**Kick-off memo: five-axis delta picking robot**

Our customers build packaging lines for bakeries and confectioners. They need a fast robot that hangs over two conveyors, picks wrapped packs lying flat, turns them and stands them upright in cartons. Today that takes a four-axis robot and a separate tipping station. We plan 300 robots a year.

**Work**
- Payload 1.5 kg, gripper included, with its centre up to 80 mm beyond the tool face.
- Working diameter 1100 mm, kept over at least 200 mm of height.
- 100 transfers a minute: 25 mm up, 300 mm across, 25 mm down, and back. During a transfer the pack may turn by 90° and tilt by 90°.
- Any heading, and 90° of tilt either way from straight down.
- Repeatability 0.1 mm.
- The gripper's vacuum comes in a 4 mm hose, which must not wind up as the tool turns.

**Fitting in**
- The customers' frames offer three M16 x 1.5 bolts, evenly spaced on a 740 mm circle. They are built for 100 kg and leave 400 mm free above the mounting face.
- Tool face to ISO 9409-1-31.5-4-M5.
- Servo drives (3 x 230 V), 24 V supply and safety circuits sit in our existing controller cabinet. One pluggable floor cable joins it to the robot.
- If power fails, nothing may drop.

**Surroundings**
- Packing hall, 5 to 40 °C, two shifts, IP54. The goods are wrapped, but any lubricant at the tool end must be food grade.

**Service**
- The customers' own fitters do the repairs. An arm link that was knocked off must go back on without tools.

**Cost**
- Works cost of at most 14,000 euros, without the controller.

Processes and suppliers are open.

---

**What 100 transfers a minute ask**

A transfer there and back takes 0.6 s. If the 300 mm run gets 0.25 s each way, the platform accelerates at 4 x 0.3 / 0.25² = 19 m/s². I estimate 5 kg in motion, payload included, so that is 95 N, plus 49 N of weight. Every kilogram on the platform counts, and that decides the layout.

**Keeping the wrist motors off the platform**

Turn and tilt need two more drives. On the platform they would bring their mass and flexing cables along: even two drives of 1 kg add 40% to what moves. I put both on the base and reach the wrist through two telescopic shafts with universal joints. No motor or cable then travels. The price is eight tubes, four joints and a limit on how far the shafts can lean.

**How long arms and rods must be**

The shoulders lie 200 mm from the centre and 90 mm under the mounting face. The upper arms are 330 mm and the rods 850 mm. At the rim a rod sways by asin(550/850) = 40.3°, and its ball joints allow 42°. A rod of 800 mm would need 43.4°.

I let the plane of the platform's balls work from 712 to 962 mm under the mounting face, which is 250 mm of height. The arms then swing 44° up and 97° down, inside a range of 45° and 98°.

At the upper rim a shaft reaches 602 mm sideways over 632 mm of height, a lean of 43.6° for joints that allow 45°. Its length runs from 632 to 1068 mm, and the telescope gives 617 to 1107 mm.

**Torque, axis by axis**

*Shoulders.* With one arm taking everything at full lever, 144 N x 0.33 m = 48 Nm. Leverage is poorer near the rim, where I estimate up to 86 Nm, still to be tested. A 3.2 Nm motor on a 31:1 planetary reducer gives 99 Nm, or about 92 after losses, at 3000 / 31 = 97 rpm (580°/s). The reducer bears 143 Nm rated and 250 Nm peak, and its own output bearings carry the arm. Seven M6 screws of class 12.9, at about 16 kN each, grip 7 x 16 x 0.15 x 0.025 = 0.42 kNm by friction.

*Tilt.* The payload's centre is 62 + 80 = 142 mm from the tilt axis. Weight asks 2.1 Nm, the platform's acceleration 4.1 Nm and tilting 90° in 0.25 s another 3 Nm: 9.2 Nm in all. The limit is 12.5 Nm.

*Rotation.* With the tool level, turning the same load by 90° asks about 3 Nm and the platform's acceleration another 4.1 Nm, against a limit of 16 Nm.

Each wrist motor gives 2.4 x 10 = 24 Nm behind its gearbox, and the wrist's gears double that. The controller therefore holds both axes to what shafts and gears bear. Alone, both could reach 900°/s, and speeding up for half the time would need 720°/s. Turning and tilting at once would then ask 720 + 2 x 720 = 2160°/s of shaft 5, which is 3600 rpm at a motor rated for 3000. So the controller ramps both axes for 0.1 s and holds them to 600°/s: 600 x (0.25 - 0.1) = 90°, and 600 + 2 x 600 = 1800°/s is 3000 rpm. Tilt then asks 0.1 Nm more, 9.3 Nm in all; that is to be tested.

**Ball joints that a fitter can unhook**

Universal joints on the rods would need pins and tools. Instead, half cups lined with acetal sit on hardened 12 mm balls, and two springs per rod pair pull them on. Each spring is stretched by 8.3 mm at 9.6 N/mm, so 80 N. That takes up the cups' 0.06 mm of play, which serves repeatability, and a knocked-off rod goes back by hand.

I estimate 590 N in a rod, still to be tested. A 14 x 12 mm carbon tube buckles at about 1.2 kN (E = 100 GPa).

**A shaft that stretches**

A splined steel shaft would do, but a 20 mm bar 555 mm long weighs 1.4 kg. Four carbon tubes of 15 x 12 mm weigh 55 g each. Two belong to the upper half and two to the lower, and each pair slides in acetal bushes 44 mm long in the other's guide block. Rotation's 8 Nm can grow to 8 / cos 43.6° = 11 Nm in a leaning shaft, which is 11 / 0.028 = 390 N on each of two tubes. Both forks of a shaft are in phase and both its end axes upright, so the joints' uneven speeds cancel.

**The wrist**

Shaft 4 turns a hollow hub through 38:76 spur gears. Shaft 5 runs down through that hub to 16:32 bevel gears on the tilt axle. Turning the hub alone also tilts the tool, so the controller moves both motors.

Vacuum passes from a fitting on the fixed case, through a ring-shaped room between two seals, to a fitting on the turning dome, so no hose winds up. The gears run in food-grade grease behind lip seals.

**A plate with three lobes**

The base is a 25 mm aluminium plate of about 0.31 m², so 21 kg. In steel it would weigh 40 kg more and break the frame's 100 kg. A casting would need a pattern and still be machined on every seat, so at 300 a year I cut the plate from stock and mill the brackets, arm hubs, platform and gear case.

The main drives lie under the lobes, each in a cover of ABS. At 900 covers a year I choose forming over an injection mould, for cost. Forming asks for 3° of draft and an even wall, here 3.15 mm.

**One motor, five times**

All five motors share flange, extruded housing, shaft, rear housing and cap, around bought stators, rotors, brakes and resolvers. Only the stack differs, 80 or 60 mm. That makes 1500 of each piece a year, which pays for the extrusion die. The cable glands point toward the flange, which keeps cables out of the covers' tips. Bevel gears, bearings and reducers are stock items, also for cost.

**Cables**

The floor cable plugs into a connector on the base. Five screened motor cables run from it over the plate, and those of the main drives pass down through the lobes. Resolver and brake lines go to a measurement box behind the wrist motors, with a battery for the turn counters and a brake release button.

**Building and servicing**

1. Build each motor on its reducer, and bolt the brackets under the plate.
2. Fit the wrist drives, box and cables.
3. Screw on the bonded arms.
4. Hang the telescopic shafts and push the wrist onto them.
5. Lay the rods on their balls and hook the springs.
6. Close the covers and set the five zeros with pins and a setting fork.

To renew a shaft's bushes, take off four end washers and loosen the clamps; the halves then draw apart.

**Against the brief**

- Payload 1.5 kg: met at the wrist, 9.3 of 12.5 Nm; not shown at the shoulders, where 86 of 92 Nm is an estimate. That has to be worked out with the 25 mm lifts, then tested at full rate.
- 1100 mm over 200 mm: met, with 250 mm.
- 100 transfers a minute: to be tested.
- Any heading, 90° of tilt: met, with 180° and 95° each way.
- Repeatability 0.1 mm: missed as drawn. The bevel gears' 2 x 0.08 mm of play is 0.16 x 62 / 24 = 0.4 mm at the tool face. A spring must hold the wrist's gears on one flank; then to be tested.
- Vacuum without winding: met; flow through the 2.5 mm passages is to be tested.
- Frame bolts: met, three M16 x 1.5 threads 370 mm from the centre. Tool face: met, four M5 on 31.5 mm. The 20 mm centring bore runs right through the 10 mm bridge; at 3 mm deep it would stop any longer spigot.
- 100 kg: met, 86 kg.
- 400 mm above the face: met, 354 mm at the wrist motors' cap screws.
- Supply and floor cable: met by one plug, with 15 motor phases of 14 A peak on 20 poles of 16 A.
- Nothing drops: met for arms and tool. A shoulder brake holds 4 x 31 = 124 Nm, and the moving 5 kg asks 16 Nm on one arm, or 16 x 86 / 48 = 29 Nm with the rim's leverage. A wrist brake holds 4 x 10 x 2 = 80 Nm against the tilt's 2.1 Nm. Missed for a pack in the gripper: the robot stores no vacuum. Before release it must get a vacuum reservoir that stays connected to the gripper when the power fails, with a check valve toward the supply. Still to be worked out are its volume, from the gripper's leakage and the time that a pack must hang, its place, and a release valve that keeps the gripper on the reservoir without current. How long it holds a pack is to be tested.
- IP54 and 5 to 40 °C: to be tested.
- Two shifts: not shown; the wear life of cups, bushes and seals has to be worked out and tested.
- Food-grade lubricant at the tool end: met. The gears run in such grease, and the wrist's stock bearings are ordered with it too.
- Links refitted without tools: met by the hooked springs; to be tried with fitters, as are all other repairs.
- 14,000 euros: not costed, which must happen before release. The shared motor, formed covers and stock gears serve it.

The model doesn't have the vacuum reservoir and its valves, the spring for the wrist's gears or the lower buffers yet.

Weak spots that stay open:
- The arms can reach further than the telescopes, so the controller must hold the platform to its workspace. What the telescopes' end stops bear if it fails is still to be calculated.
- At full lean the two shafts pass each other by only about 2.5 mm; if the loaded tubes bend further, their lower ends must move apart at the wrist.
- Buffers stop the arms upward only; lower ones must be added.

design.py (build123d, millimetres) builds the pieces and their assembly, and ends with product, the parts list, where each made piece names the folder of its shop programs. Its other words: bodies: what moves as one, the first standing still; joins: how the copies of a body hold; joints: a tree, each at 0 in the pose drawn; loops: pins that close a linkage; couples: gears, screws, belts and cables; springs: their two ends; cables: drawn only; order: each copy with the way it comes from, and how far; show: about six seconds of the product at work; stands: false if it is held, hung or bolted down; mounted: what a wall, door or bench holds; yearly: how many are made in a year; spec: the ratings, loads, sizes and flows of such a product; drives: what moves each axis; tools: tool points with their payload; tolerances: datums, sizes and fits that matter, by piece. Part 1 of 4:

FILE: design.py
"""Five-axis delta picking robot, 1100 mm working diameter, 1.5 kg payload. It hangs under a frame by its base plate."""

import math
from bisect import bisect
from functools import cache
from itertools import accumulate

from build123d import *


# Axes and links. Round each arm, u runs outward and v along the shoulder axis toward its drive.
TOP = 825  # the base plate's top face over the lowest point of the wrist
ARM_ANGLES = (-90, 150, 30)
SHOULDER_R, SHOULDER_DROP = 200, 90
UPPER_ARM, ROD, ROD_GAP, PLATFORM_R = 330, 850, 100, 57
ARM_UP, ARM_DOWN, ROTATION_RANGE, TILT_RANGE = 45, 98, 180, 95
MAIN_RATIO, WRIST_RATIO = 31, 10
PLATFORM_AT = (10, 5, -719)
TOOL_HEADING, SHAFT_4_HEADING, SHAFT_5_HEADING = -95, -154, -167

# Base plate
PLATE_T, LOBE_R, LOBE_V, WAIST_R, NOTCH_V, NOTCH_BACK = 25, 82, 343, 183, 34, -68
FRAME_HOLE = (213, 302.5)  # M16 x 1.5, on a circle of 740
CABLE_PLATE, CABLE_PLATE_AT, CABLE_WINDOW = (56, 76, 6), (248, 198), (30, 52)
CABLE_PLATE_SCREWS = [(x, y) for x in (-21, 21) for y in (-31, 31)]
CABLE_PLATE_GLANDS = ((3, 13), (3, -13))  # power, signal

# Drive bracket, about the shoulder axis: x outward, y up, z along v
BRACKET_TOP = SHOULDER_DROP - PLATE_T
BRACKET_SEAT, BRACKET_LIP, CHEEK_END, CHEEK_X, CHEEK_Y, CHEEK_FOOT = 55, 60, 110, 61, 41, -12
BRACKET_ROUND, BRACKET_EYE, LIP_R, CHEEK_STEP = 20, 70, 80, 63
BRACKET_SCREWS = [(x, 46) for x in (-60, 60)] + [(x, 95) for x in (-71, 71)]
BRACKET_DOWELS, BRACKET_DOWEL_DEPTH = [(-40, 46), (40, 46)], 9
STOP_ANGLE, STOP_LEVER, STOP_W, STOP_SCREW_V, STOP_WEB, BUFFER_D, BUFFER_H, BUFFER_STUD = 50, 76, 46, 14, 10, 32, 20, 10
ARM_ZERO, ARM_ZERO_PIN = (50, 0), 6  # a setting pin through hub and bracket holds the arm at its zero

# Main reducer and wrist gearbox, to their catalogue sizes
OUTPUT_FACE, OUTPUT_D, OUTPUT_PILOT, OUTPUT_CIRCLE = 25, 63, 31.5, 25
HUB_DOWEL, DIAMOND, DIAMOND_PRESS = (6, 12), (4.4, 1, 0.02), 0.02  # its head: across the relief, land, play; its shank is p6
REDUCER_PILOT, REDUCER_FLANGE, REDUCER_FLANGE_T, REDUCER_CIRCLE, REDUCER_END = 90, 118, 7, 54.5, 150
GEARBOX_D, GEARBOX_PILOT, GEARBOX_CIRCLE, GEARBOX_L, GEARBOX_SHAFT = 60, 40, 26, 125, 14

# Cover: (v, depth, depth of the straight side, fullness of the belly)
COVER_T, COVER_HALF, COVER_DRAFT, COVER_START = 3.15, 81.5, 3, 56
COVER_ROWS = [(40, 144.4, 65, 2), (75, 144.4, 65, 2), (110, 144.4, 65, 2), (150, 146, 64, 2.05), (200, 158, 54, 2.25), (250, 176, 45, 2.45),
              (290, 186, 43, 2.5), (325, 189.8, 43, 2.5), (LOBE_V, 190, 43, 2.5)]
COVER_SCREW_DROP, COVER_SLOT, POST_GAP, RIM_GAP = 17, (185, 6, 9), 0.25, 0.2
POST, POST_SCREWS = (42, 12, 25), (-35, -25)
COVER_HOLE, SLEEVE_BORE, SLEEVE_HEAD, SLEEVE_PRESS = 7, 5.5, (9.5, 0.6), 0.1  # for the sleeve under the screw's head

# Servo motor: z from its flange face to the rear
FRAME, FRAME_CORNER, MOTOR_PILOT, MOTOR_CIRCLE, RELIEF_R = 80, 104, 70, 45, 5.5
FLANGE_T, HOUSING_END, TERMINAL_END, CAP_END = 12, 115, 150, 190
GASKET_T, GASKET_GAP, PRELOAD_GAP, LUG_T = 1, 0.8, 1.2, 1
STATOR_D, STATOR_START, MAIN_STACK, WRIST_STACK, ROTOR_D, ROTOR_SEAT = 70, 25, 80, 60, 38, 24
STATOR_SHRINK, WINDING_ROOM = 0.12, (19, 33.5)
FRONT_BORE, REAR_BEARING_AT, BRAKE_AT, BRAKE_D, BRAKE_CIRCLE, RESOLVER_CIRCLE = 68, 112, 127, 56, 24.5, 20.5
SHAFT_D, SHAFT_OUT, KEY_AT, KEY_L, BRAKE_SEAT, RESOLVER_SEAT, SHAFT_END = 19, 35, -19, 25, 14, 10, 166
TIE_SCREWS = [(x, y) for x in (-35, 35) for y in (-20, 20)]
CAP_D, CAP_OFFSET, CAP_RIB_R, CAP_RIB_H, CAP_BLEND, ROOM_R, SKIRT_R = 104, -16, 5, 3.5, 20, 30, 49
CAP_SCREWS = [(0, -65.5), (-34.5, 9), (34.5, 9)]
POWER_GLAND, SIGNAL_GLAND, PLUG_AT, PLUG_WAY, BAY_FLOOR, ROOM_FLOOR = (15, -51.5), (-15, -51.5), (0, -56), 17, 125, 129
GLAND_PLATE_T, GLAND_PLATE_SCREWS, SERRATED_WASHER = 4, [(0, -65.5), (-30.5, -46), (30.5, -46)], (8, 0.8)
GLAND_PLATE_SEAT = HOUSING_END + GLAND_PLATE_T + GASKET_GAP
BRAKE_BORE, BRAKE_SQUARE, PILOT_PLAY = 26, 18, 0.03
LEAD_HOLE, LEAD_BUSH_D, MOTOR_EARTH = (0, -32), 5, (20, -31)

# Wrist drives on the base
MOUNT, MOUNT_AT, WRIST_LINE, DRIVE_GAP, MOUNT_ROOM, MOUNT_WEB = (240, 135, 35), (-14, -31), -20, 127, 70, 12
MOUNT_SCREWS = [(x, y) for x in (-108, 108) for y in (-52, 52)]
UPPER_JOINT_DROP, SET_SCREW_AT, SET_SCREW_ANGLE, DOG_D, DOG_DEPTH = 45, 54, 315, 4, 2

# Measurement box and base connector
BOX, BOX_AT, BOX_WALL, BOX_PLATE_T = (110, 60, 230), (47, 85), 4, 6
BOX_PORTS = [(x, y) for x in (-49, 49) for y in (-24, 24)]
BOX_FOOT_SCREWS = [(-35, 38), (35, 38), (-63, 0), (63, 0)]
BOX_GLANDS = [(-2 + 12 * (i % 2), 180 - 24 * i) for i in range(5)]
BOX_WINDOW, WINDOW_Z, BOX_COVER = (82, 160), 125, (106, 184, 4)
WINDOW_SCREWS = [(x, y) for x in (-48, 48) for y in (-84, -28, 28, 84)]
LID_GLAND, BUTTON_AT, BATTERY_AT, BATTERY_SCREWS = (-36, -12), (30, 12), (14, -13), (-32, 32)
BOARD, BOARD_Z, SPACER_L, SEAL_T = (84, 130, 1.6), 130, 10, 1
SOCKET_X, BATTERY_SOCKET, RELEASE_SOCKET, BUTTON_TABS = 25, (-16, 55), (-27, 55), (-3, 0, 3)
SUPPLY_SOCKET, LINK_SOCKET = (12, 55), (-2, 55)
BOARD_HOLES = [(x, y) for x in (-37, 37) for y in (-60, 0, 60)]
CONNECTOR_AT, CONNECTOR_Z = (208, -120), 62
CONNECTOR_SCREWS = [(x, y) for x in (12, 40) for y in (-44, 44)]
BASE_EARTH, DRAIN_AT, DRAIN_D = (194, -194), (101, 8), 10

# Upper arm: x along its tube, y up, z along v
ARM_TUBE_D, ARM_TUBE_BORE, ARM_TUBE_START, HUB_END, SLEEVE_R, BALL_DROP = 42, 38, 62, 98, 24.5, 13
ELBOW_START, ELBOW_END, ELBOW_HALF, ELBOW_SPIGOT, HUB_SEAT = 322, 339, 28, 30, 19
ELBOW_TOP, ELBOW_BROW = 22, 5
BALL_X = math.sqrt(UPPER_ARM**2 - BALL_DROP**2)
HUB_ROWS = [(-32, -32, 32, 12.5, 30, 5), (8, -32, 32, 12.5, 30, 5), (28, -28, 28, 6, 28, 4), (45, -25.5, 25.5, -12, 26, 2.8),
            *((x, -SLEEVE_R, SLEEVE_R, -SLEEVE_R, SLEEVE_R, 2) for x in (ARM_TUBE_START + 2, HUB_END))]

# Rods, balls and spring links
BALL_D, ROD_D, ROD_END_D, ROD_END_L, ROD_SEAT, CUP_RIM, LINER_D, LINER_DEPTH = 12, 14, 19, 78, 59, 1.5, 14, 4.6
STUD_L, LINER_HOLE = ROD_GAP / 2 - ELBOW_HALF, 9
COLLAR_L, STUD_FLATS_L, NECK_TIP_D, NECK_BLEND, RELIEF_BLEND = 6, 8, 4, 1.5, 0.5  # the stud's neck is one cone, sized at the ball's centre
LINK_AT, LINK_FLAT, LINK_PIN, LINK_NECK, LINK_BUSH = 55, 8, 9.8, 6.5, 8.5  # so far up the rods that the lower springs pass the universal joints by 2 at the rim of the workspace
WIRE_D, EYE_R, EYE_WRAP, LEG_Y, LEG_L, STIRRUP_BEND, STIRRUP_SPLAY, STIRRUP_DIP = 2.5, 6.25, 250, 13, 9, 4, 38, 12
SPRING_D, SPRING_WIRE, SPRING_COILS, SPRING_FREE = 16, 2.4, 12, 46  # lengths are taken to the middle of the hooks' wire; 80 N as fitted
LINER_PRESS, BALL_PLAY = 0.08, 0.06

# Telescopic shafts: z from a universal joint along the tubes
# A shaft sweeps 43 across: at full lean the two have 45.5 between their axes
TUBE_D, TUBE_BORE, TUBE_PITCH, TUBE_START, BLOCK_AT, BLOCK_H, BLOCK_HALF = 15, 12, 14, 25, 570, 22, 27.5
BUSH_D, BUSH_L, BLOCK_WEB, CLAMP_X = 17.5, 44, 5, 24.5
BUSH_BARB, BUSH_COLLAR, SPIGOT_BORE, TUBE_PLUG_L, TUBE_PLUG_BORE, TUBE_PLUG_COLLAR = 0.3, 19.5, 5, 24, (9, 13), (14.5, 1)
PLUG_SCREW, PLUG_WASHER = 6, (18, 6.4, 1.6)  # ISO 7093
CROSS, FORK_D, FORK_DEPTH, FORK_ROOT, FORK_SKEW, YOKE_D = 16, 32, 18, 3, 45, 26
EAR_W, TUBE_EAR_W = 15, 12  # the ears pass each other by 1.2 at a lean of 45 degrees
CROSS_PIN, LOCK_PIN, PIN_PLAY, EAR_BUSH_L, EAR_BUSH_WALL, LOCK_CLIP = 8, 5, 0.02, 7, 1, (4, 9, 0.7)
CROSS_HOLE, CROSS_SLOT = 6, (1.5, 1)  # the lock pin passes with the cross pin 0.5 off its depth or 9 degrees off its angle
LOWER_JOINT_RISE, YOKE_SCREW_AT, YOKE_FLAT, INPUT_D = 35, 23.5, 9, 12
INPUT_KEY, INPUT_KEY_L, INPUT_KEY_AT, INPUT_KEYWAY, YOKE_KEYWAY = 4, 14, 3.5, 3.5, 7.8  # DIN 6885

# Platform and wrist: z from the plane of the balls
PLATFORM_TOP, CASE_TOP, PLATFORM_DISC, BAR_END, WRIST_OFFSET = 7, -8, 56, 65, 26
MODULE, PINION_TEETH, WHEEL_TEETH, WHEEL_Z, WHEEL_W = 1, 38, 76, -32, 8
CENTRES = MODULE * (PINION_TEETH + WHEEL_TEETH) / 2
CASE_R, CASE_TOP_R, LOBE_END_R, CASE_KNEE, CASE_SEAM, LID_BOTTOM, LID_BOSS = 47, 41, 25, -27, -34, -44, -45
LID_CHAMFER, LID_SCREW_SEAT, LID_TIP, GREASE_PORT, GREASE_PORT_Z = 5, -38, -38.5, -74, -12.5
GEAR_ROOM, PINION_ROOM, ROOM_TOP, UPPER_SEAT, SPINDLE_SEAT = 40, 21.5, -22.5, -14, -23
CASE_SCREWS, CASE_DOWEL, LID_CIRCLE, LID_ANGLES = [(41, -25), (41, 25), (-20, -22), (-20, 22)], (35, 31), 43.4, (96, 152, 208, 264)
PLATFORM_DOWELS, PLATFORM_DOWEL_DEPTH, CASE_DOWEL_DEPTH, LID_PLAY = [(28, -29), (28, 29)], 6.5, 5.5, 0.02
CASE_POCKETS, POCKET_TOP = [(0, 29.25, 13.5, -88, 194), (0, 29.25, 13.5, 158, 44), (CENTRES, 18, 7, -115, 230)], -11  # centre, radius, width, start, arc
WHEEL_CIRCLE, HUB_FLANGE, HUB_FLANGE_Z, DOME_CIRCLE, DOME_PIN = 16.5, 70, -50, 30.5, 210
DOME_R, DOME_TOP, DOME_BOTTOM, DOME_ROUND, DOME_ROOM, TILT_Z = 39, -46, -106, 32, 26, -70
DOME_FLOOR, BAY_D, BAY_X, BAY_Z = -96, 40, 15, (-81, -61)  # two bays clear the bevel wheel's rim
BEVEL_MODULE, BEVEL_PINION, BEVEL_WHEEL, BEVEL_W, SPINDLE_PIN, AXLE_PIN = 1.5, 16, 32, 9, -41, 19
SPINDLE_FOOT, SPINDLE_FOOT_D, COILED_PIN = -37.5, 10, 3.06
AXLE_D, AXLE_SEAT, AXLE_SEAL, LINK_Y, LINK_T, LINK_W, LINK_END, LINK_TAIL, LINK_CLAMP = 12, 27, 33.5, 45, 10, 20, 37, -16, -10.5
TOOL_R, BRIDGE_T, BRIDGE_BOSS = 62, 10, 40
TOOL_CIRCLE, TOOL_PILOT, TOOL_PIN = 31.5, 20, 5  # ISO 9409-1-31.5-4-M5
BRIDGE_SCREWS = [(x, y) for x in (-LINK_Y - LINK_T / 2, LINK_Y + LINK_T / 2) for y in (-5, 5)]
CASE_PORT, CASE_PORT_Z, DOME_PORT, DOME_PORT_Z, PORT_FACE = -112, -13, 33, -55, (12, 2)
# A setting fork in the holes of case and dome holds the rotation at its zero, and a pin through a side link into the dome the tilt
WRIST_ZERO_PIN, CASE_ZERO, DOME_ZERO, TILT_ZERO = 3, (78, -30.5), (150, -54), 16

# The gripper's vacuum passes the gears by: from the case's fitting down through the case's wall and the lid into the ring-shaped room
# between the hub seal and the swivel seal, then through the hub's flange to the dome's fitting
AIR_D, CASE_PORT_THREAD, DOME_PORT_THREAD = 2.5, 6.6, 5.3
CASE_AIR, LID_AIR = ((23, CASE_TOP), (LID_CIRCLE, -22.2)), ((28.6, LID_BOSS), (LID_CIRCLE, -36))  # slanted holes, from and to (radius, z)
SWIVEL_GROOVE, DOME_SEAL, DOME_REBATE, SEAM_SEAL, SEAM_RECESS = (34.7, 38, 1.25), (53, 1.5), (56, 1.2), (3, 1), (5, 0.75)

PITCH = {2.5: 0.45, 3: 0.5, 4: 0.7, 5: 0.8, 6: 1, 8: 1.25, 10: 1.5, 12: 1.5, 16: 1.5}  # M12 and M16 are fine threads
TAP_DRILL = {2.5: 2.05, 3: 2.5, 4: 3.3, 5: 4.2, 6: 5, 8: 6.8, 10: 8.5, 12: 10.5, 16: 14.5}
CLEARANCE = {2.5: 2.9, 3: 3.4, 4: 4.5, 5: 5.5, 6: 6.6, 8: 9, 10: 11}
BEARINGS = {"6004": (20, 42, 12), "6002": (15, 32, 9), "6800": (10, 19, 5), "6801": (12, 21, 5), "6805": (25, 37, 7), "6808": (40, 52, 7), "6902": (15, 28, 7)}
LEAD = 0.5  # lead-in chamfer
SLOT_RUN, SLOT_PLAY = 1, 0.02  # a second dowel stands in a slot that points at the first, or at the pilot
SPIGOT_PLAY, BOND_PLAY, BEARING_PRESS, BEARING_SLIP, HOUSING_PRESS = 0.08, 0.04, 0.01, 0.01, (0.012, 0.025)  # on the diameter
WRIST_SEATS = {size: outside - HOUSING_PRESS[outside > 30] for size, (_, outside, _) in BEARINGS.items()}  # N7 in aluminium, tight to 60 C
UP = (Align.CENTER, Align.CENTER, Align.MIN)
CUT = Mode.SUBTRACT


def polar(r, angle):
    return r * math.cos(math.radians(angle)), r * math.sin(math.radians(angle))


def ring_of(r, count, start=0):
    return [polar(r, start + 360 * i / count) for i in range(count)]


REDUCER_SCREWS, OUTPUT_HOLES = ring_of(REDUCER_CIRCLE, 8, 22.5), ring_of(OUTPUT_CIRCLE, 8)
MOTOR_SCREWS, GEARBOX_SCREWS = ring_of(MOTOR_CIRCLE, 4, 45), ring_of(GEARBOX_CIRCLE, 4, 45)
BRAKE_SCREWS, RESOLVER_SCREWS = ring_of(BRAKE_CIRCLE, 3, 90), ring_of(RESOLVER_CIRCLE, 2)
WHEEL_SCREWS, DOME_SCREWS, AIR_WAY = ring_of(WHEEL_CIRCLE, 4), ring_of(DOME_CIRCLE, 6), polar(DOME_CIRCLE, DOME_PORT)
LID_SCREWS = [polar(LID_CIRCLE, a) for a in LID_ANGLES]
DRIVE_SPOTS = [(DRIVE_GAP / 2, 0), (-DRIVE_GAP / 2, 0)]


# Features that many pieces share


def outline(corners):
    """A face through (x, y) corners; a third number rounds the corner, or chamfers it if negative."""
    points, runs = [Vector(*c[:2]) for c in corners], []
    for i, corner in enumerate(corners):
        p, size = points[i], corner[2] if len(corner) > 2 else 0
        a, b = (points[i - 1] - p).normalized(), (points[(i + 1) % len(points)] - p).normalized()
        half = math.radians(a.get_angle(b)) / 2
        back = size / math.tan(half) if size > 0 else -size
        runs.append((p + a * back, p + (a + b).normalized() * (size / math.sin(half) - size) if size > 0 else None, p + b * back))
    edges = []
    for i, (start, middle, end) in enumerate(runs):
        if (end - start).length > 1e-6:
            edges.append(Edge.make_line(start, end) if middle is None else Edge.make_three_point_arc(start, middle, end))
        if (runs[(i + 1) % len(runs)][0] - end).length > 1e-6:
            edges.append(Edge.make_line(end, runs[(i + 1) % len(runs)][0]))
    face = Face(Wire(edges))
    return face if face.normal_at().Z > 0 else -face


def turned(profile, mode=Mode.ADD):
    """Revolves (radius, z) corners about Z."""
    return revolve(Plane.XZ * outline(profile), Axis.Z, mode=mode)


def slab(face, start, end, mode=Mode.ADD, plane=Plane.XY):
    extrude(plane.offset(start) * face, amount=end - start, dir=plane.z_dir, mode=mode)


def level(z):
    return Plane.XY.offset(z)


def sink(plane, spots, profile, under=False):
    """Cuts a hole of (radius, depth) steps at each spot of the plane, from above it or from under it."""
    way = 1 if under else -1
    tool = Solid.revolve(Plane.XZ * outline([(0, way * profile[0][1]), *((r, way * d, *corner) for r, d, *corner in profile), *([(0, way * profile[-1][1])] if profile[-1][0] else [])]), 360, Axis.Z)
    add([tool.moved(Location(plane) * Pos(*spot)) for spot in spots], mode=CUT)


def plain(d, depth):
    return [(d / 2, 0), (d / 2, depth)]


def drilled(d, depth):
    return [*plain(d, depth), (0, depth + 0.3 * d)]


def seat(d, depth, start=0, lead=LEAD):
    return [(d / 2 + lead, start), (d / 2, start + lead), (d / 2, depth)]


def reamed(d, depth):
    core = d - 0.2
    return [*seat(d, depth), (core / 2, depth), (core / 2, depth + 1), (0, depth + 1 + 0.3 * core)]


def tapped(size, depth):
    core, end = TAP_DRILL[size], depth + round(3 * PITCH[size], 1)
    return [*plain(size, depth), (core / 2, depth), (core / 2, end), (0, end + 0.3 * core)]


def counterbored(size, head, head_depth, depth):
    return [*plain(head, head_depth), (CLEARANCE[size] / 2, head_depth), (CLEARANCE[size] / 2, depth)]


def countersunk(size, depth):
    mouth, hole = 1.12 * size + 0.05, CLEARANCE[size] / 2
    return [(mouth, 0), (hole, mouth - hole), (hole, depth)]


def hex_socket(across, z, depth):
    with BuildSketch(level(z)) as socket:
        RegularPolygon(across / 2, 6, major_radius=False)
    extrude(socket.sketch, amount=-depth, mode=CUT)


def box_outline(length, width, corner=0, x=0, y=0):
    return outline([(x + i * length / 2, y + j * width / 2, corner) for i, j in ((-1, -1), (1, -1), (1, 1), (-1, 1))])


def dowel_slot(plane, spot, toward, d, depth):
    """Holds a dowel from the sides only, so that its distance from the other locator is free."""
    angle, width = math.degrees(math.atan2(toward[1] - spot[1], toward[0] - spot[0])), d + SLOT_PLAY
    slab(Pos(*spot) * Rot(0, 0, angle) * box_outline(width + SLOT_RUN, width, width / 2), -depth, 0, CUT, plane)


def facing(origin, normal):
    return Plane(origin, z_dir=normal)


AXIS = [(0, 0)]


def section(x, y0, y1, z0, z1, n):
    """A superellipse across X; n is 2 for an ellipse and more for a fuller one."""
    y, half, mid, edges = (y0 + y1) / 2, (y1 - y0) / 2, (z0 + z1) / 2, []
    for high in (z1 - mid, z0 - mid):
        turns = [k * math.pi / 400 for k in range(401)]
        fine = [Vector(x, y + half * math.copysign(abs(math.cos(t)) ** (2 / n), math.cos(t)), mid + high * (abs(math.sin(t)) ** (2 / n) if 0 < k < 400 else 0)) for k, t in enumerate(turns)]
        points, length = spaced(fine, 12)
        edges.append(Edge.make_spline(points, [Vector(0, 0, way * high).normalized() * (length / 12) for way in (1, -1)], parameters=list(range(13)), scale=False))
    return Wire(edges)


def spaced(fine, count):
    """Points at even steps along a fine polyline, and its length."""
    run = [0, *accumulate((b - a).length for a, b in zip(fine, fine[1:]))]
    spots = [(bisect(run, s := run[-1] * k / count) - 1, s) for k in range(1, count)]
    return [fine[0], *(fine[i] + (fine[i + 1] - fine[i]) * ((s - run[i]) / (run[i + 1] - run[i])) for i, s in spots), fine[-1]], run[-1]


def blended(rows, x):
    """The row at x, on curves that pass through the given rows and never overshoot them."""
    rates = [[(v - u) / (b[0] - a[0]) for u, v in zip(a, b)] for a, b in zip(rows, rows[1:])]
    slopes = [[1, *[0] * (len(rows[0]) - 1)], *([2 * p * q / (p + q) if p * q > 0 else 0 for p, q in zip(a, b)] for a, b in zip(rates, rates[1:]))]
    slopes.append(slopes[0])
    k = min(bisect([r[0] for r in rows], x) - 1, len(rows) - 2)
    h = rows[k + 1][0] - rows[k][0]
    t = (x - rows[k][0]) / h
    return [(1 + 2 * t) * (1 - t) ** 2 * a + t * (1 - t) ** 2 * h * p + t * t * (3 - 2 * t) * b + t * t * (t - 1) * h * q for a, b, p, q in zip(rows[k], rows[k + 1], slopes[k], slopes[k + 1])]


def flank(module, teeth, backlash):
    """One flank of an involute tooth from root to tip, as (radius, angle from the tooth's middle)."""
    pressure = math.radians(20)
    pitch, base = module * teeth / 2, module * teeth / 2 * math.cos(pressure)
    low = max(base, pitch - 1.25 * module)
    involute = lambda r: math.tan(a := math.acos(min(base / r, 1))) - a
    half = (math.pi * module / 2 - backlash) / (2 * pitch) + involute(pitch)
    return [(r := low + (pitch + module - low) * k / 4, math.degrees(half - involute(r))) for k in range(5)]


def gear_outline(teeth):
    side, edges, step = flank(MODULE, teeth, 0.05), [], 360 / teeth
    for i in range(teeth):
        rise, fall = [Vector(*polar(r, i * step - a)) for r, a in side], [Vector(*polar(r, i * step + a)) for r, a in side[::-1]]
        edges += [Edge.make_three_point_arc(*rise[::2]), Edge.make_line(rise[-1], fall[0]), Edge.make_three_point_arc(*fall[::2]),
                  Edge.make_line(fall[-1], Vector(*polar(side[0][0], (i + 1) * step - side[0][1])))]
    return Face(Wire(edges))


# Base


def on_base(angle, u, v):
    p = Vector(u, -v).rotate(Axis.Z, angle)
    return p.X, p.Y


def on_mount(x, y):
    p = Vector(x, y).rotate(Axis.Z, WRIST_LINE) + Vector(*MOUNT_AT)
    return p.X, p.Y


STOP_SCREW_U = math.sqrt(WAIST_R**2 - STOP_SCREW_V**2)
STOP_HOLES = [facing((*on_base(a, STOP_SCREW_U, side * STOP_SCREW_V), -PLATE_T / 2), polar(1, a)) for a in ARM_ANGLES for side in (-1, 1)]
POST_V = LOBE_V + COVER_HALF - COVER_T - COVER_SCREW_DROP * math.tan(math.radians(COVER_DRAFT)) - POST_GAP


def make_base_plate():
    waist = Vector(math.sqrt(WAIST_R**2 - NOTCH_BACK**2), NOTCH_BACK).rotate(Axis.Z, 120)
    reach = Vector(SHOULDER_R, LOBE_V) - waist
    slope = math.tan(math.atan2(reach.Y, reach.X) + math.asin(LOBE_R / reach.length))
    edge = SHOULDER_R + LOBE_R
    lobe = [(0, NOTCH_V, 0), (edge, NOTCH_V, 12), (edge, waist.Y + (edge - waist.X) * slope, LOBE_R), (waist.X - 20, waist.Y - 20 * slope, 0)]
    each = lambda spots: [on_base(a, u, v) for a in ARM_ANGLES for u, v in spots]
    with BuildPart() as plate:
        with BuildSketch() as plan:
            Circle(WAIST_R)
            add([outline([(*on_base(a, u, v), r) for u, v, r in lobe]) for a in ARM_ANGLES])
            fillet([v for v in plan.vertices() if any((Vector(v) - Vector(*p)).length < 1 for p in each([(math.sqrt(WAIST_R**2 - w**2), w) for w in (NOTCH_V, NOTCH_BACK)]))], 10)
            with Locations(*(Rot(0, 0, a) * Pos(CABLE_PLATE_AT[0], -CABLE_PLATE_AT[1]) for a in ARM_ANGLES)):
                RectangleRounded(*CABLE_WINDOW, 10, mode=CUT)
        extrude(amount=-PLATE_T)
        sink(Plane.XY, [on_mount(*p) for p in DRIVE_SPOTS], plain(MOUNT_ROOM, PLATE_T))
        sink(Plane.XY, each([FRAME_HOLE]), plain(16, PLATE_T))
        sink(Plane.XY, each([(SHOULDER_R + x, v) for x, v in BRACKET_SCREWS]), plain(CLEARANCE[10], PLATE_T))
        sink(Plane.XY, each([(SHOULDER_R + x, v) for x, v in BRACKET_DOWELS]), seat(6, PLATE_T))
        sink(Plane.XY, each([(SHOULDER_R, POST_V + x) for x in POST_SCREWS]), countersunk(4, PLATE_T))
        sink(Plane.XY, each([(CABLE_PLATE_AT[0] + x, CABLE_PLATE_AT[1] + y) for x, y in CABLE_PLATE_SCREWS]), tapped(5, 13))
        sink(Plane.XY, [on_mount(*p) for p in MOUNT_SCREWS], tapped(8, 17))
        for hole in STOP_HOLES:
            sink(hole.offset(1), AXIS, tapped(8, 18))
        sink(Plane.XY, [(BOX_AT[0] + x, BOX_AT[1] + y) for x, y in BOX_FOOT_SCREWS] + [(CONNECTOR_AT[0] + x, CONNECTOR_AT[1] + y) for x, y in CONNECTOR_SCREWS], tapped(5, 13))
        sink(Plane.XY, [BASE_EARTH], plain(5, PLATE_T))
        sink(Plane.XY, [DRAIN_AT], plain(DRAIN_D, PLATE_T))
    return plate.part


def horseshoe(r, top):
    return outline([(-r, top), (-r, -r, r), (r, -r, r), (r, top)])


def make_drive_bracket():
    """Carries a main reducer under the plate. The cover's open end rests in its lip."""
    top = Plane((0, BRACKET_TOP, 0), (1, 0, 0), (0, 1, 0))
    with BuildPart() as bracket:
        slab(horseshoe(LOBE_R, BRACKET_TOP), NOTCH_V, BRACKET_LIP)
        fillet(bracket.faces().sort_by(Axis.Z)[0].edges().sort_by(Axis.Y)[:-1], BRACKET_ROUND)
        cheek = outline([(BRACKET_TOP, BRACKET_LIP), (BRACKET_TOP, CHEEK_END), (CHEEK_Y, CHEEK_END, 12), (CHEEK_FOOT, CHEEK_STEP), (CHEEK_FOOT, BRACKET_LIP)])
        for side in (-1, 1):
            slab(cheek, *sorted((side * CHEEK_X, side * LOBE_R)), plane=Plane.YZ)
        with BuildSketch(level(BRACKET_SEAT)) as floor:
            Circle(LIP_R)
            add(box_outline(2 * LIP_R, 2 * LIP_R, y=CHEEK_FOOT + LIP_R), mode=CUT)
            fillet([v for v in floor.vertices() if abs(v.Y - CHEEK_FOOT) < 0.01], 5)
            add(box_outline(2 * CHEEK_X, BRACKET_TOP + 16, y=BRACKET_TOP / 2 - 7))
        extrude(amount=BRACKET_LIP - BRACKET_SEAT, mode=CUT)
        sink(level(BRACKET_SEAT), AXIS, [*seat(REDUCER_PILOT, 12.5), (BRACKET_EYE / 2, 12.5), (BRACKET_EYE / 2, BRACKET_SEAT - NOTCH_V)])
        sink(level(NOTCH_V), AXIS, seat(BRACKET_EYE, 2, lead=1), under=True)
        sink(level(BRACKET_SEAT), REDUCER_SCREWS, tapped(5, 12))
        sink(level(NOTCH_V), [ARM_ZERO], [*seat(ARM_ZERO_PIN, 8), (2.9, 8), (2.9, 9), (0, 10.7)], under=True)
        sink(top, [(x, -v) for x, v in BRACKET_SCREWS], tapped(10, 19))
        first, second = [(x, -v) for x, v in BRACKET_DOWELS]
        sink(top, [first], reamed(6, BRACKET_DOWEL_DEPTH))
        dowel_slot(top, second, first, 6, BRACKET_DOWEL_DEPTH)
    return bracket.part


def on_stop(along, off):
    """A place beside the arm as it meets its buffer: along the arm from the shoulder, and off its middle line."""
    p = Vector(along, off).rotate(Axis.Z, STOP_ANGLE)
    return p.X, p.Y


BUFFER_SEAT = facing(on_stop(STOP_LEVER, SLEEVE_R + BUFFER_H), polar(1, STOP_ANGLE - 90))


def make_stop_block():
    """Sits on the edge of the plate's waist. Its buffer meets the hub's sleeve just past the arm's upper limit"""
    wall, face, end = WAIST_R - SHOULDER_R - 2, SLEEVE_R + BUFFER_H, STOP_LEVER + BUFFER_D / 2 + 2
    foot = (BRACKET_TOP - on_stop(0, face)[1]) / math.sin(math.radians(STOP_ANGLE))
    with BuildPart() as block:
        slab(outline([(wall, BRACKET_TOP), (*on_stop(foot, face), 5), (*on_stop(end, face), 1), (*on_stop(end, face + 15), 5), (wall, SHOULDER_DROP + 5, 5)]), -STOP_W / 2, STOP_W / 2)
        sink(Plane.XZ, [(-SHOULDER_R, 0)], plain(2 * WAIST_R, 2 * SHOULDER_DROP))
        sink(Plane.YZ.offset(STOP_SCREW_U - SHOULDER_R + STOP_WEB + 25), [(BRACKET_TOP + PLATE_T / 2, side * STOP_SCREW_V) for side in (-1, 1)], counterbored(8, 13.5, 25, 25 + STOP_WEB + 2))
        sink(BUFFER_SEAT, AXIS, tapped(8, BUFFER_STUD + 2))
    return block.part


def cover_side(v, wall):
    """Half a section of the cover, from its rim to its keel: x along v, z down from the plate."""
    _, depth, straight, n = blended(COVER_ROWS, v)
    grade = (blended(COVER_ROWS, min(v + 1, LOBE_V))[1] - depth) if v < LOBE_V else 0
    lean = math.tan(math.radians(COVER_DRAFT))
    fine = [Vector(v, COVER_HALF - lean * z, z) for z in (-6 + (straight + 6) * k / 60 for k in range(60))]
    for k in range(301):
        across, down = math.cos(k * math.pi / 600) ** (2 / n), math.sin(k * math.pi / 600) ** (2 / n)
        z = straight + (depth - straight) * down
        fine.append(Vector(v, (COVER_HALF - lean * (straight + (z - straight) * (1 - down / 2) ** 4)) * across * (k < 300), z))
    ways = [(b - a).normalized() for a, b in zip([fine[0], *fine], [*fine[1:], fine[-1] + Vector(0, -1, 0)])]
    fine = [p + Vector(0, -w.Z, w.Y) * wall * math.hypot(1, grade * w.Y) for p, w in zip(fine, ways)]
    points, length = spaced(fine, 16)
    return [Vector(v, points[0].Y, -6), *points[1:-1], Vector(v, 0, points[-1].Z)], [ways[0] * (length / 16), Vector(0, -length / 16, 0)]


@cache
def cover_body(wall):
    """The cover's outside, or with its wall the room in it. It runs on past the rim and the open end."""
    wires = []
    for k in range(17):
        v = COVER_ROWS[0][0] + (LOBE_V - COVER_ROWS[0][0]) * k / 16
        points, ways = cover_side(v, wall)
        right = Edge.make_spline(points, ways, parameters=list(range(17)), scale=False)
        wires.append(Wire([right, right.mirror(Plane.XZ), Edge.make_line(points[0], (v, -points[0].Y, -6))]))
    half = Face(Wire([right, Edge.make_line(points[-1], (v, 0, -6)), Edge.make_line((v, 0, -6), points[0])]))
    return Solid.make_loft(wires).fuse(Solid.revolve(half, 180, Axis((LOBE_V, 0, 0), (0, 0, -1))))


COVER_NOTCH = [(COVER_START - 5, -1), (CHEEK_END + 0.6, -1), (CHEEK_END + 0.6, BRACKET_TOP - CHEEK_Y + 0.3, 12), (CHEEK_STEP + 0.6, BRACKET_TOP - CHEEK_FOOT + 0.6, 3), (BRACKET_LIP + 0.6, BRACKET_TOP - CHEEK_FOOT + 0.6),
               (BRACKET_LIP + 0.6, BRACKET_TOP - CHEEK_FOOT + 7, 3), (COVER_START - 5, BRACKET_TOP - CHEEK_FOOT + 7)]
COVER_LEAN = Vector(1, 0, 0).rotate(Axis.Y, -COVER_DRAFT)
COVER_TIP = Vector(LOBE_V + COVER_HALF - COVER_SCREW_DROP * math.tan(math.radians(COVER_DRAFT)), 0, COVER_SCREW_DROP)
POST_HOLE = facing(COVER_TIP - COVER_LEAN * (COVER_T + POST_GAP) * COVER_LEAN.X - Vector(POST_V, 0, 0), COVER_LEAN)


def make_cover():
    with BuildPart() as cover:
        add(cover_body(0))
        add(cover_body(COVER_T), mode=CUT)
        slab(box_outline(400, 200, x=COVER_START + 200), RIM_GAP, 200, Mode.INTERSECT)
        slab(outline(COVER_NOTCH), -100, 100, CUT, Plane.XZ)
        v, width, depth = COVER_SLOT
        slab(box_outline(width, 2 * depth, 2.5, x=v), -100, -60, CUT, Plane.XZ)
        sink(facing(COVER_TIP + COVER_LEAN, COVER_LEAN), AXIS, plain(COVER_HOLE, COVER_T + 3))
    return cover.part


def make_cover_post():
    """Takes the screw at the cover's tip; x = 0 at that screw, z down from the plate"""
    length, width, height = POST
    lean = math.tan(math.radians(COVER_DRAFT))
    with BuildPart() as post:
        slab(outline([(-length, 0), (COVER_SCREW_DROP * lean, 0), ((COVER_SCREW_DROP - height) * lean, height), (-length, height, 6)]), -width / 2, width / 2, plane=Plane.XZ)
        sink(POST_HOLE, AXIS, tapped(5, 12))
        sink(Plane.XY, [(x, 0) for x in POST_SCREWS], tapped(4, 13), under=True)
    return post.part


def make_cable_plate():
    with BuildPart() as plate:
        slab(box_outline(*CABLE_PLATE[:2], 5), 0, CABLE_PLATE[2])
        sink(level(CABLE_PLATE[2]), CABLE_PLATE_SCREWS, plain(CLEARANCE[5], CABLE_PLATE[2]))
        for spot, size in zip(CABLE_PLATE_GLANDS, (16, 12)):
            sink(level(CABLE_PLATE[2]), [spot], plain(size, CABLE_PLATE[2]))
    return plate.part


def make_wrist_mount():
    """Carries both wrist gearboxes. Two channels let a key reach the set screws of the shafts"""
    length, width, height = MOUNT
    with BuildPart() as mount:
        slab(box_outline(length, width, 18), 0, height)
        sink(Plane.XY, DRIVE_SPOTS, plain(MOUNT_ROOM, height - MOUNT_WEB), under=True)
        for x, _ in DRIVE_SPOTS:
            slab(box_outline(58, width / 2 + 1, x=x, y=-width / 4 - 0.5), 0, 15, CUT)
        sink(level(height), DRIVE_SPOTS, seat(GEARBOX_PILOT, MOUNT_WEB))
        sink(level(height), [(x + i, y + j) for x, y in DRIVE_SPOTS for i, j in GEARBOX_SCREWS], plain(CLEARANCE[5], MOUNT_WEB))
        sink(level(height), MOUNT_SCREWS, plain(CLEARANCE[8], height))
    return mount.part


@cache
def box_section():
    with BuildSketch() as walls:
        RectangleRounded(*BOX[:2], 2)
        RectangleRounded(BOX[0] - 2 * BOX_WALL, BOX[1] - 2 * BOX_WALL, 1, mode=CUT)
        for x, y in BOX_PORTS:
            add(box_outline(10, 10, 4, x, y))
    return walls.sketch


def make_box_profile():
    """The extruded wall of the measurement box. The board lies on its front wall and faces a window in its back."""
    back = Plane.XZ.offset(-BOX[1] / 2)
    with BuildPart() as box:
        slab(box_section(), 0, BOX[2])
        slab(box_outline(*BOX_WINDOW, 6, y=WINDOW_Z), 0, BOX_WALL, CUT, back)
        sink(back, [(x, WINDOW_Z + y) for x, y in WINDOW_SCREWS], tapped(4, 6.8), under=True)
        sink(Plane.XY, BOX_PORTS, tapped(4, 13), under=True)
        sink(level(BOX[2]), BOX_PORTS, tapped(4, 13))
        sink(Plane.YZ.offset(-BOX[0] / 2), BOX_GLANDS, plain(12, BOX_WALL), under=True)
        sink(Plane.XZ.offset(BOX[1] / 2), [(x, BOARD_Z + y) for x, y in BOARD_HOLES], plain(CLEARANCE[3], BOX_WALL))
    return box.part


def make_box_cover():
    """Closes the window through which every lead is plugged"""
    with BuildPart() as cover:
        slab(box_outline(*BOX_COVER[:2], 5), 0, BOX_COVER[2])
        sink(level(BOX_COVER[2]), WINDOW_SCREWS, plain(CLEARANCE[4], BOX_COVER[2]))
    return cover.part


def make_window_gasket():
    with BuildPart() as gasket:
        slab(box_outline(*BOX_COVER[:2], 5) - box_outline(*BOX_WINDOW, 6), 0, GASKET_T)
        sink(level(GASKET_T), WINDOW_SCREWS, plain(CLEARANCE[4], GASKET_T))
    return gasket.part


def make_box_gasket():
    """Seals the box against its foot and its lid"""
    with BuildPart() as gasket:
        slab(box_section(), 0, GASKET_T)
        sink(level(GASKET_T), BOX_PORTS, plain(CLEARANCE[4], GASKET_T))
    return gasket.part


def make_box_foot():
    with BuildPart() as foot:
        slab(box_outline(BOX[0] + 30, BOX[1] + 15, 6, y=7.5), 0, BOX_PLATE_T)
        sink(Plane.XY, BOX_PORTS, countersunk(4, BOX_PLATE_T), under=True)
        sink(Plane.XY, BOX_FOOT_SCREWS, plain(CLEARANCE[5], BOX_PLATE_T), under=True)
    return foot.part


def make_box_lid():
    with BuildPart() as lid:
        slab(box_outline(BOX[0] + 4, BOX[1] + 4, 6), 0, BOX_PLATE_T)
        sink(level(BOX_PLATE_T), BOX_PORTS, countersunk(4, BOX_PLATE_T))
        sink(level(BOX_PLATE_T), [(BATTERY_AT[0] + x, BATTERY_AT[1]) for x in BATTERY_SCREWS], plain(CLEARANCE[3], BOX_PLATE_T))
        sink(level(BOX_PLATE_T), [LID_GLAND, BUTTON_AT], plain(12, BOX_PLATE_T))
    return lid.part


def make_measurement_board():
    """Reads the five resolvers, counts their turns on the battery and feeds the brakes"""
    with BuildPart() as board:
        slab(box_outline(*BOARD[:2]), 0, BOARD[2])
        sink(level(BOARD[2]), BOARD_HOLES, plain(3.2, BOARD[2]))
    return board.part


# Servo motor


@cache
def motor_square(relieved=False):
    corner = math.sqrt((FRAME_CORNER / 2) ** 2 - (FRAME / 2) ** 2)
    with BuildSketch() as square:
        add(box_outline(FRAME, FRAME, corner - FRAME / 2))
        if relieved:
            for i in range(4):
                add(Rot(0, 0, 45 + 90 * i) * box_outline(30, 2 * RELIEF_R, RELIEF_R, x=MOTOR_CIRCLE + 15 - RELIEF_R), mode=CUT)
    return square.sketch


@cache
def motor_room():
    with BuildSketch() as room:
        Circle(ROOM_R)
        add(box_outline(52, 53, 8, y=-35))
    return room.sketch


@cache
def terminal_outline():
    with BuildSketch() as plan:
        with Locations((0, -25)):
            Circle(45)
        add(box_outline(72, 50, y=-47), mode=Mode.INTERSECT)
        add(outline([(-SKIRT_R, SKIRT_R, SKIRT_R), (-SKIRT_R, -20, 5), (-36, -30), (36, -30), (SKIRT_R, -20, 5), (SKIRT_R, SKIRT_R, SKIRT_R)]))
        fillet([v for v in plan.vertices() if -60 < v.Y < -29 and abs(v.X) > 30], 10)
    return plan.sketch


def make_motor_flange():
    """The face that the stator housing lies on is masked from the anodising, for the earth."""
    _, outside, width = BEARINGS["6004"]
    spigot = (FRONT_BORE - SPIGOT_PLAY) / 2
    with BuildPart() as flange:
        slab(motor_square(), 0, FLANGE_T)
        turned([(0, -3), (MOTOR_PILOT / 2 - 0.01, -3, -LEAD), (MOTOR_PILOT / 2 - 0.01, 1), (spigot, 1), (spigot, FLANGE_T + 2, -LEAD), (0, FLANGE_T + 2)])
        sink(level(FLANGE_T + 2), AXIS, [*seat(outside, width), (17, width), (17, width + 1), (12.5, width + 1), (12.5, FLANGE_T + 5)])
        sink(level(FLANGE_T), MOTOR_SCREWS, plain(CLEARANCE[5], FLANGE_T))
        sink(level(FLANGE_T), TIE_SCREWS, plain(4, FLANGE_T))
    return flange.part


@cache
def stator_section():
    with BuildSketch() as profile:
        add(motor_square(True))
        with Locations(*(Rot(0, 0, a) * Pos(FRAME / 2 + 1.2, y) for a in range(0, 360, 90) for y in (-12, 12))):
            Circle(2, mode=CUT)
        with Locations(*TIE_SCREWS):
            Circle(CLEARANCE[4] / 2, mode=CUT)
    return profile.sketch


def make_stator_housing():
    """Heated to 170 C and shrunk on the stator, so tightly that it still grips at the rated temperature. Its bore and both end faces are masked from the anodising, so that core, flange and terminal housing share one earth."""
    length = HOUSING_END - FLANGE_T
    with BuildPart() as housing:
        slab(stator_section(), FLANGE_T, HOUSING_END)
        sink(level(HOUSING_END), AXIS, seat(STATOR_D, HOUSING_END - STATOR_START))
        sink(level(FLANGE_T), AXIS, seat(FRONT_BORE, length), under=True)
    return housing.part


def make_motor_shaft():
    front, rear = ((BEARINGS[size][0] + BEARING_PRESS) / 2 for size in ("6004", "6002"))  # k5
    with BuildPart() as shaft:
        turned([(0, -SHAFT_OUT), (SHAFT_D / 2, -SHAFT_OUT, -LEAD), (SHAFT_D / 2, -1), (front, -0.5), (front, FLANGE_T + 2), (13, FLANGE_T + 2, -LEAD), (13, STATOR_START), (ROTOR_SEAT / 2, STATOR_START),
                (ROTOR_SEAT / 2, REAR_BEARING_AT - 1, -LEAD), (9.5, REAR_BEARING_AT - 1), (9.5, REAR_BEARING_AT), (rear, REAR_BEARING_AT), (rear, BRAKE_AT - 3), (BRAKE_SEAT / 2, BRAKE_AT - 2.5),
                (BRAKE_SEAT / 2, TERMINAL_END + 1, -LEAD), (RESOLVER_SEAT / 2, TERMINAL_END + 1), (RESOLVER_SEAT / 2, SHAFT_END, -LEAD), (0, SHAFT_END)])
        slab(box_outline(6, KEY_L, 3, y=KEY_AT), SHAFT_D / 2 - 3.5, SHAFT_D, CUT, Plane.YZ)  # DIN 6885
        slab(box_outline(20, 20, x=BRAKE_SEAT / 2 + 9), BRAKE_AT + 1, SHAFT_END, CUT)
        slab(box_outline(20, 20, x=RESOLVER_SEAT / 2 + 9), TERMINAL_END + 1, SHAFT_END, CUT)
    return shaft.part

def make_terminal_housing():
    """The motor's rear shield: bearing seat, room for the end winding, pilot for the brake, and the bay over the gland plate.
    Masked from the anodising, for the earth: the face that the stator housing lies on, the seats of the earth terminal and the tie screws, and all threads."""
    _, outside, width = BEARINGS["6002"]
    (boss, ring), spigot = WINDING_ROOM, (STATOR_D - SPIGOT_PLAY) / 2
    with BuildPart() as housing:
        turned([(ring, HOUSING_END - 2), (spigot, HOUSING_END - 2, -LEAD), (spigot, HOUSING_END), (ring, HOUSING_END)])
        slab(box_outline(14, 14, x=LEAD_HOLE[0], y=LEAD_HOLE[1]), REAR_BEARING_AT, HOUSING_END, CUT)
        slab(terminal_outline(), HOUSING_END, TERMINAL_END)
        turned([(0, REAR_BEARING_AT), (boss, REAR_BEARING_AT), (boss, HOUSING_END), (0, HOUSING_END)])
        slab(box_outline(2 * FRAME, FRAME, y=-FRAME), HOUSING_END, GLAND_PLATE_SEAT, CUT)
        slab(motor_room(), ROOM_FLOOR, TERMINAL_END, CUT)
        slab(box_outline(52, 23, 8, y=-50), BAY_FLOOR, ROOM_FLOOR, CUT)
        sink(level(REAR_BEARING_AT), AXIS, [*seat(outside, width + PRELOAD_GAP), (13, width + PRELOAD_GAP), (13, BRAKE_AT - REAR_BEARING_AT)], under=True)
        sink(level(ROOM_FLOOR), AXIS, plain(BRAKE_D + PILOT_PLAY, ROOM_FLOOR - BRAKE_AT))
        sink(level(BRAKE_AT), BRAKE_SCREWS, tapped(3, 8))
        sink(level(ROOM_FLOOR), [LEAD_HOLE], plain(LEAD_BUSH_D, ROOM_FLOOR - HOUSING_END))
        sink(level(ROOM_FLOOR), [MOTOR_EARTH], tapped(4, 7.5))
        sink(level(TERMINAL_END), TIE_SCREWS, counterbored(4, 7.4, 4.5, TERMINAL_END - HOUSING_END))
        sink(level(TERMINAL_END), CAP_SCREWS, tapped(4, 12))
        sink(level(GLAND_PLATE_SEAT), GLAND_PLATE_SCREWS, tapped(4, 9), under=True)
        sink(level(GLAND_PLATE_SEAT), [POWER_GLAND, SIGNAL_GLAND], plain(PLUG_WAY, BAY_FLOOR - GLAND_PLATE_SEAT), under=True)
        sink(level(GLAND_PLATE_SEAT), [PLUG_AT], countersunk(3, BAY_FLOOR - GLAND_PLATE_SEAT), under=True)
    return housing.part


@cache
def gland_plate_outline():
    with BuildSketch() as plan:
        add(terminal_outline())
        add(box_outline(2 * FRAME, FRAME, y=-FRAME - 0.3), mode=Mode.INTERSECT)
    return plan.sketch


def make_gland_plate():
    """Comes off the motor with both cables and their plugs. It is earthed by its three screws, whose serrated washers bite on masked spots; the glands' threads and seats are masked too."""
    with BuildPart() as plate:
        slab(gland_plate_outline(), 0, GLAND_PLATE_T)
        sink(level(GLAND_PLATE_T), GLAND_PLATE_SCREWS, plain(CLEARANCE[4], GLAND_PLATE_T))
        for spot, size in ((POWER_GLAND, 16), (SIGNAL_GLAND, 12)):
            sink(level(GLAND_PLATE_T), [spot], plain(size, GLAND_PLATE_T))
    return plate.part


def make_gland_gasket():
    with BuildPart() as gasket:
        slab(gland_plate_outline(), 0, GASKET_T)
        sink(level(GASKET_T), GLAND_PLATE_SCREWS, plain(CLEARANCE[4], GASKET_T))
        sink(level(GASKET_T), [POWER_GLAND, SIGNAL_GLAND], plain(PLUG_WAY, GASKET_T))
    return gasket.part


@cache
def cap_outline():
    """Round, with a blended rib over the glands and one on each side."""
    with BuildSketch() as plan:
        with Locations((0, CAP_OFFSET)):
            Circle(CAP_D / 2)
            with PolarLocations(CAP_D / 2 + CAP_RIB_H - CAP_RIB_R, 3, 180, 270):
                Circle(CAP_RIB_R)
        fillet([v for v in plan.vertices() if abs(math.hypot(v.X, v.Y - CAP_OFFSET) - CAP_D / 2) < 0.01], CAP_BLEND)
    return plan.sketch


def make_cap_gasket():
    with BuildPart() as gasket:
        slab(terminal_outline(), 0, GASKET_T)
        slab(cap_outline(), 0, GASKET_T, Mode.INTERSECT)
        slab(motor_room(), 0, GASKET_T, CUT)
        sink(level(GASKET_T), CAP_SCREWS, plain(CLEARANCE[4], GASKET_T))
    return gasket.part


def make_motor_cap():
    low = TERMINAL_END + GASKET_GAP
    with BuildPart() as cap:
        slab(cap_outline(), low, CAP_END)
        for x in (-22, -9, 9, 22):
            slab(box_outline(7, 2 * CAP_D, x=x), CAP_END - 2.5, CAP_END, CUT)
        slab(motor_room(), low, CAP_END - 7, CUT)
        sink(level(CAP_END), CAP_SCREWS, plain(CLEARANCE[4], CAP_END - low))
    return cap.part


# Arms. Arms and rods are bonded in jigs that hold them by their pilots, balls and cups: the jigs set their lengths and keep their ends parallel


def make_arm_hub():
    """From the reducer's output flange to the sleeve for the arm's tube."""
    with BuildPart() as hub:
        start, end = HUB_ROWS[0][0], HUB_ROWS[-1][0]
        add(Solid.make_loft([section(x, y0 - 3 * max(0, 1 - (x / 30) ** 2 * (x > 0)), y1 + 3 * max(0, 1 - (x / 30) ** 2 * (x > 0)), z0, z1, n)
                             for x, y0, y1, z0, z1, n in (blended(HUB_ROWS, start + (end - start) * k / 30) for k in range(31))]))
        slab(outline([(-31.5, -31.5, 31.5), (end + 1, -31.5), (end + 1, 31.5), (-31.5, 31.5, 31.5)]), -30, OUTPUT_FACE, Mode.INTERSECT)
        turned([(0, OUTPUT_FACE), (OUTPUT_PILOT / 2 - 0.01, OUTPUT_FACE), (OUTPUT_PILOT / 2 - 0.01, OUTPUT_FACE + 4, -LEAD), (0, OUTPUT_FACE + 4)])
        sink(Plane.XY, OUTPUT_HOLES[1:], counterbored(6, 10.5, HUB_SEAT, OUTPUT_FACE), under=True)
        sink(level(OUTPUT_FACE), OUTPUT_HOLES[:1], [*seat(6, 7), (2.9, 7), (2.9, 8), (0, 9.7)])
        sink(level(OUTPUT_FACE), [ARM_ZERO], plain(ARM_ZERO_PIN, OUTPUT_FACE + SLEEVE_R))
        sink(Plane.YZ.offset(HUB_END), AXIS, seat(ARM_TUBE_D + 0.2, HUB_END - ARM_TUBE_START))
    return hub.part


def make_elbow():
    """Closes the arm's tube and carries two ball studs. Its z runs along the tube from the tube's end."""
    length, ball = ELBOW_END - ELBOW_START, BALL_X - ELBOW_START
    spigot = ARM_TUBE_BORE / 2 - 0.1
    with BuildPart() as elbow:
        slab(outline([(-ELBOW_HALF, -22), (ELBOW_HALF, -22), (ELBOW_HALF, ELBOW_TOP, ELBOW_HALF), (-ELBOW_HALF, ELBOW_TOP, ELBOW_HALF)]), 0, length)
        slab(outline([(-22, 0), (ELBOW_TOP + 0.5, 0), (ELBOW_TOP + 0.5, ELBOW_BROW), (-9, length), (-22, length, -2)]), -ELBOW_HALF, ELBOW_HALF, Mode.INTERSECT, Plane.YZ)
        turned([(0, 0), (spigot, 0), (spigot, -ELBOW_SPIGOT, -LEAD), (0, -ELBOW_SPIGOT)])
        sink(level(-ELBOW_SPIGOT), AXIS, plain(32, ELBOW_SPIGOT), under=True)
        for side in (-1, 1):
            sink(facing((side * ELBOW_HALF, -BALL_DROP, ball), (side, 0, 0)), AXIS, tapped(6, 14))
    return elbow.part


def make_ball_stud():
    """Of quenched and tempered bar. Ball and neck are induction hardened together, and the thread stays tough."""
    r, collar = BALL_D / 2, STUD_L - COLLAR_L
    with BuildPart() as stud:
        with BuildSketch(Plane.XZ) as section:
            add(outline([(0, -r), (r, -r, r), (r, r, r), (0, r)]))
            add(outline([(0, 0), (NECK_TIP_D / 2, 0), (5.2, collar), (6, collar), (6, STUD_L), (2.3, STUD_L, RELIEF_BLEND), (2.3, STUD_L + 2.2), (3, STUD_L + 2.9), (3, STUD_L + 11, -0.7), (0, STUD_L + 11)]))
            fillet([v for v in section.vertices() if r / 2 < v.Y < r], NECK_BLEND)
        revolve(axis=Axis.Z)
        for side in (-1, 1):
            slab(box_outline(4, 14, x=side * 7), STUD_L - STUD_FLATS_L, STUD_L, CUT)
    return stud.part


CUP = facing((CUP_RIM, 0, 0), (1, 0, 0))


def make_rod_end():
    """A half cup with a socket for the rod's tube: z from the ball along the rod, x toward the other rod."""
    r = ROD_END_D / 2
    with BuildPart() as end:
        turned([(0, -r), (r, -r, r), (r, ROD_SEAT + 2), (8.2, ROD_END_L), (0, ROD_END_L)])
        slab(outline([(CUP_RIM, -r - 1), (CUP_RIM, 27, 20), (r + 2, 38), (r + 2, -r - 1)]), -r - 1, r + 1, CUT, Plane.XZ)
        sink(level(ROD_END_L), AXIS, seat(ROD_D + 0.3, ROD_END_L - ROD_SEAT, lead=0.3))
        sink(CUP, AXIS, [*plain(LINER_D, CUP_RIM + LINER_DEPTH), *drilled(LINER_HOLE, CUP_RIM + LINER_DEPTH)[1:]])
        for side in (-1, 1):
            sink(facing((0, side * r, LINK_AT), (0, side, 0)), AXIS, [*plain(LINK_PIN + 0.7, r - LINK_FLAT), (2, r - LINK_FLAT), (2, r)])
    return end.part


def make_cup_liner():
    """Pressed into its cup, which closes its socket by as much, and kept there by the ball"""
    r, socket = (LINER_D + LINER_PRESS) / 2, (BALL_D + BALL_PLAY + LINER_PRESS) / 2
    with BuildPart() as liner:
        turned([(LINER_HOLE / 2, -LINER_DEPTH), (r, -LINER_DEPTH), (r, CUP_RIM), (LINER_HOLE / 2, CUP_RIM)])
        turned([(0, -socket), (socket, -socket, socket), (socket, CUP_RIM), (0, CUP_RIM)], CUT)
    return liner.part


def make_spring_bush():
    """A stirrup's eye swings on it."""
    with BuildPart() as bush:
        turned([(2.05, 0), (LINK_PIN / 2, 0), (LINK_PIN / 2, LINK_NECK), (6, LINK_NECK), (6, LINK_BUSH, -LEAD), (2.05, LINK_BUSH)])
    return bush.part


def stirrup_path():
    """The wire from one eye over the apex to the other: x from the bushes toward the spring, y along the bushes."""
    out, up = Vector(1, 0, 0).rotate(Axis.Y, STIRRUP_DIP), Vector(0, 0, 1).rotate(Axis.Y, STIRRUP_DIP)
    splay = math.radians(STIRRUP_SPLAY)
    knee = lambda a: (LEG_L + STIRRUP_BEND * math.sin(a), LEG_Y - STIRRUP_BEND * (1 - math.cos(a)))
    slant = (knee(splay)[1] - STIRRUP_BEND * math.cos(splay)) / math.sin(splay)
    nose = (knee(splay)[0] + slant * math.cos(splay), knee(splay)[1] - slant * math.sin(splay))
    at = lambda x, y, side=1: up * EYE_R + out * x + Vector(0, side * y, 0)
    eye = lambda a, side: (up * EYE_R).rotate(Axis.Y, -a) + Vector(0, side * LEG_Y, 0)
    apex = at(nose[0] + STIRRUP_BEND * (1 - math.sin(splay)), 0)
    edges = [Edge.make_three_point_arc(at(*nose), apex, at(*nose, -1))]
    for side in (1, -1):
        edges += [Edge.make_three_point_arc(eye(EYE_WRAP, side), eye(EYE_WRAP / 2, side), eye(0, side)), Edge.make_line(eye(0, side), at(LEG_L, LEG_Y, side)),
                  Edge.make_three_point_arc(*(at(*knee(splay * k / 2), side) for k in range(3))), Edge.make_line(at(*knee(splay), side), at(*nose, side))]
    return Wire(edges), apex, slant


STIRRUP_WIRE, STIRRUP_APEX, STIRRUP_SLANT = stirrup_path()
HOOK_X = STIRRUP_APEX.X - (WIRE_D + SPRING_WIRE) / 2  # a spring's hook bears on the inside of its stirrup
SPRING_L = ROD_GAP - 2 * HOOK_X


def make_stirrup():
    with BuildPart() as stirrup:
        with BuildSketch(Plane(STIRRUP_WIRE @ 0, z_dir=STIRRUP_WIRE % 0)):
            Circle(WIRE_D / 2)
        sweep(path=STIRRUP_WIRE)
    return stirrup.part


def make_rod_spring():
    with BuildPart() as spring:
        Cylinder(SPRING_D / 2, SPRING_L, align=UP)
        Cylinder(SPRING_D / 2 - SPRING_WIRE, SPRING_L, align=UP, mode=CUT)
    return spring.part


# Telescopic shafts

EAR_FACE, PIN_END = CROSS / 2 + EAR_BUSH_WALL + 0.05, FORK_D / 2 + 0.2


def fork(pin, width=EAR_W):
    """Two ears across X with seats for the bushes of a pin; the cross block lies at the origin, the ears' base at z = FORK_DEPTH."""
    half, back = width / 2, FORK_DEPTH + 1
    side = [(half, -half, half), (half, FORK_DEPTH, FORK_ROOT), (FORK_D, FORK_DEPTH), (FORK_D, back)]
    slab(outline(side + [(-y, *rest) for y, *rest in side[::-1]]), -FORK_D, FORK_D, plane=Plane.YZ)
    slab(box_outline(2 * EAR_FACE, 2 * FORK_DEPTH, FORK_ROOT), -FORK_D, FORK_D, CUT, Plane.XZ)
    slab(Face(Wire.make_circle(FORK_D / 2)), -width, back, Mode.INTERSECT)
    sink(Plane.YZ.offset(FORK_D / 2), AXIS, plain(pin + 2 * EAR_BUSH_WALL, FORK_D))
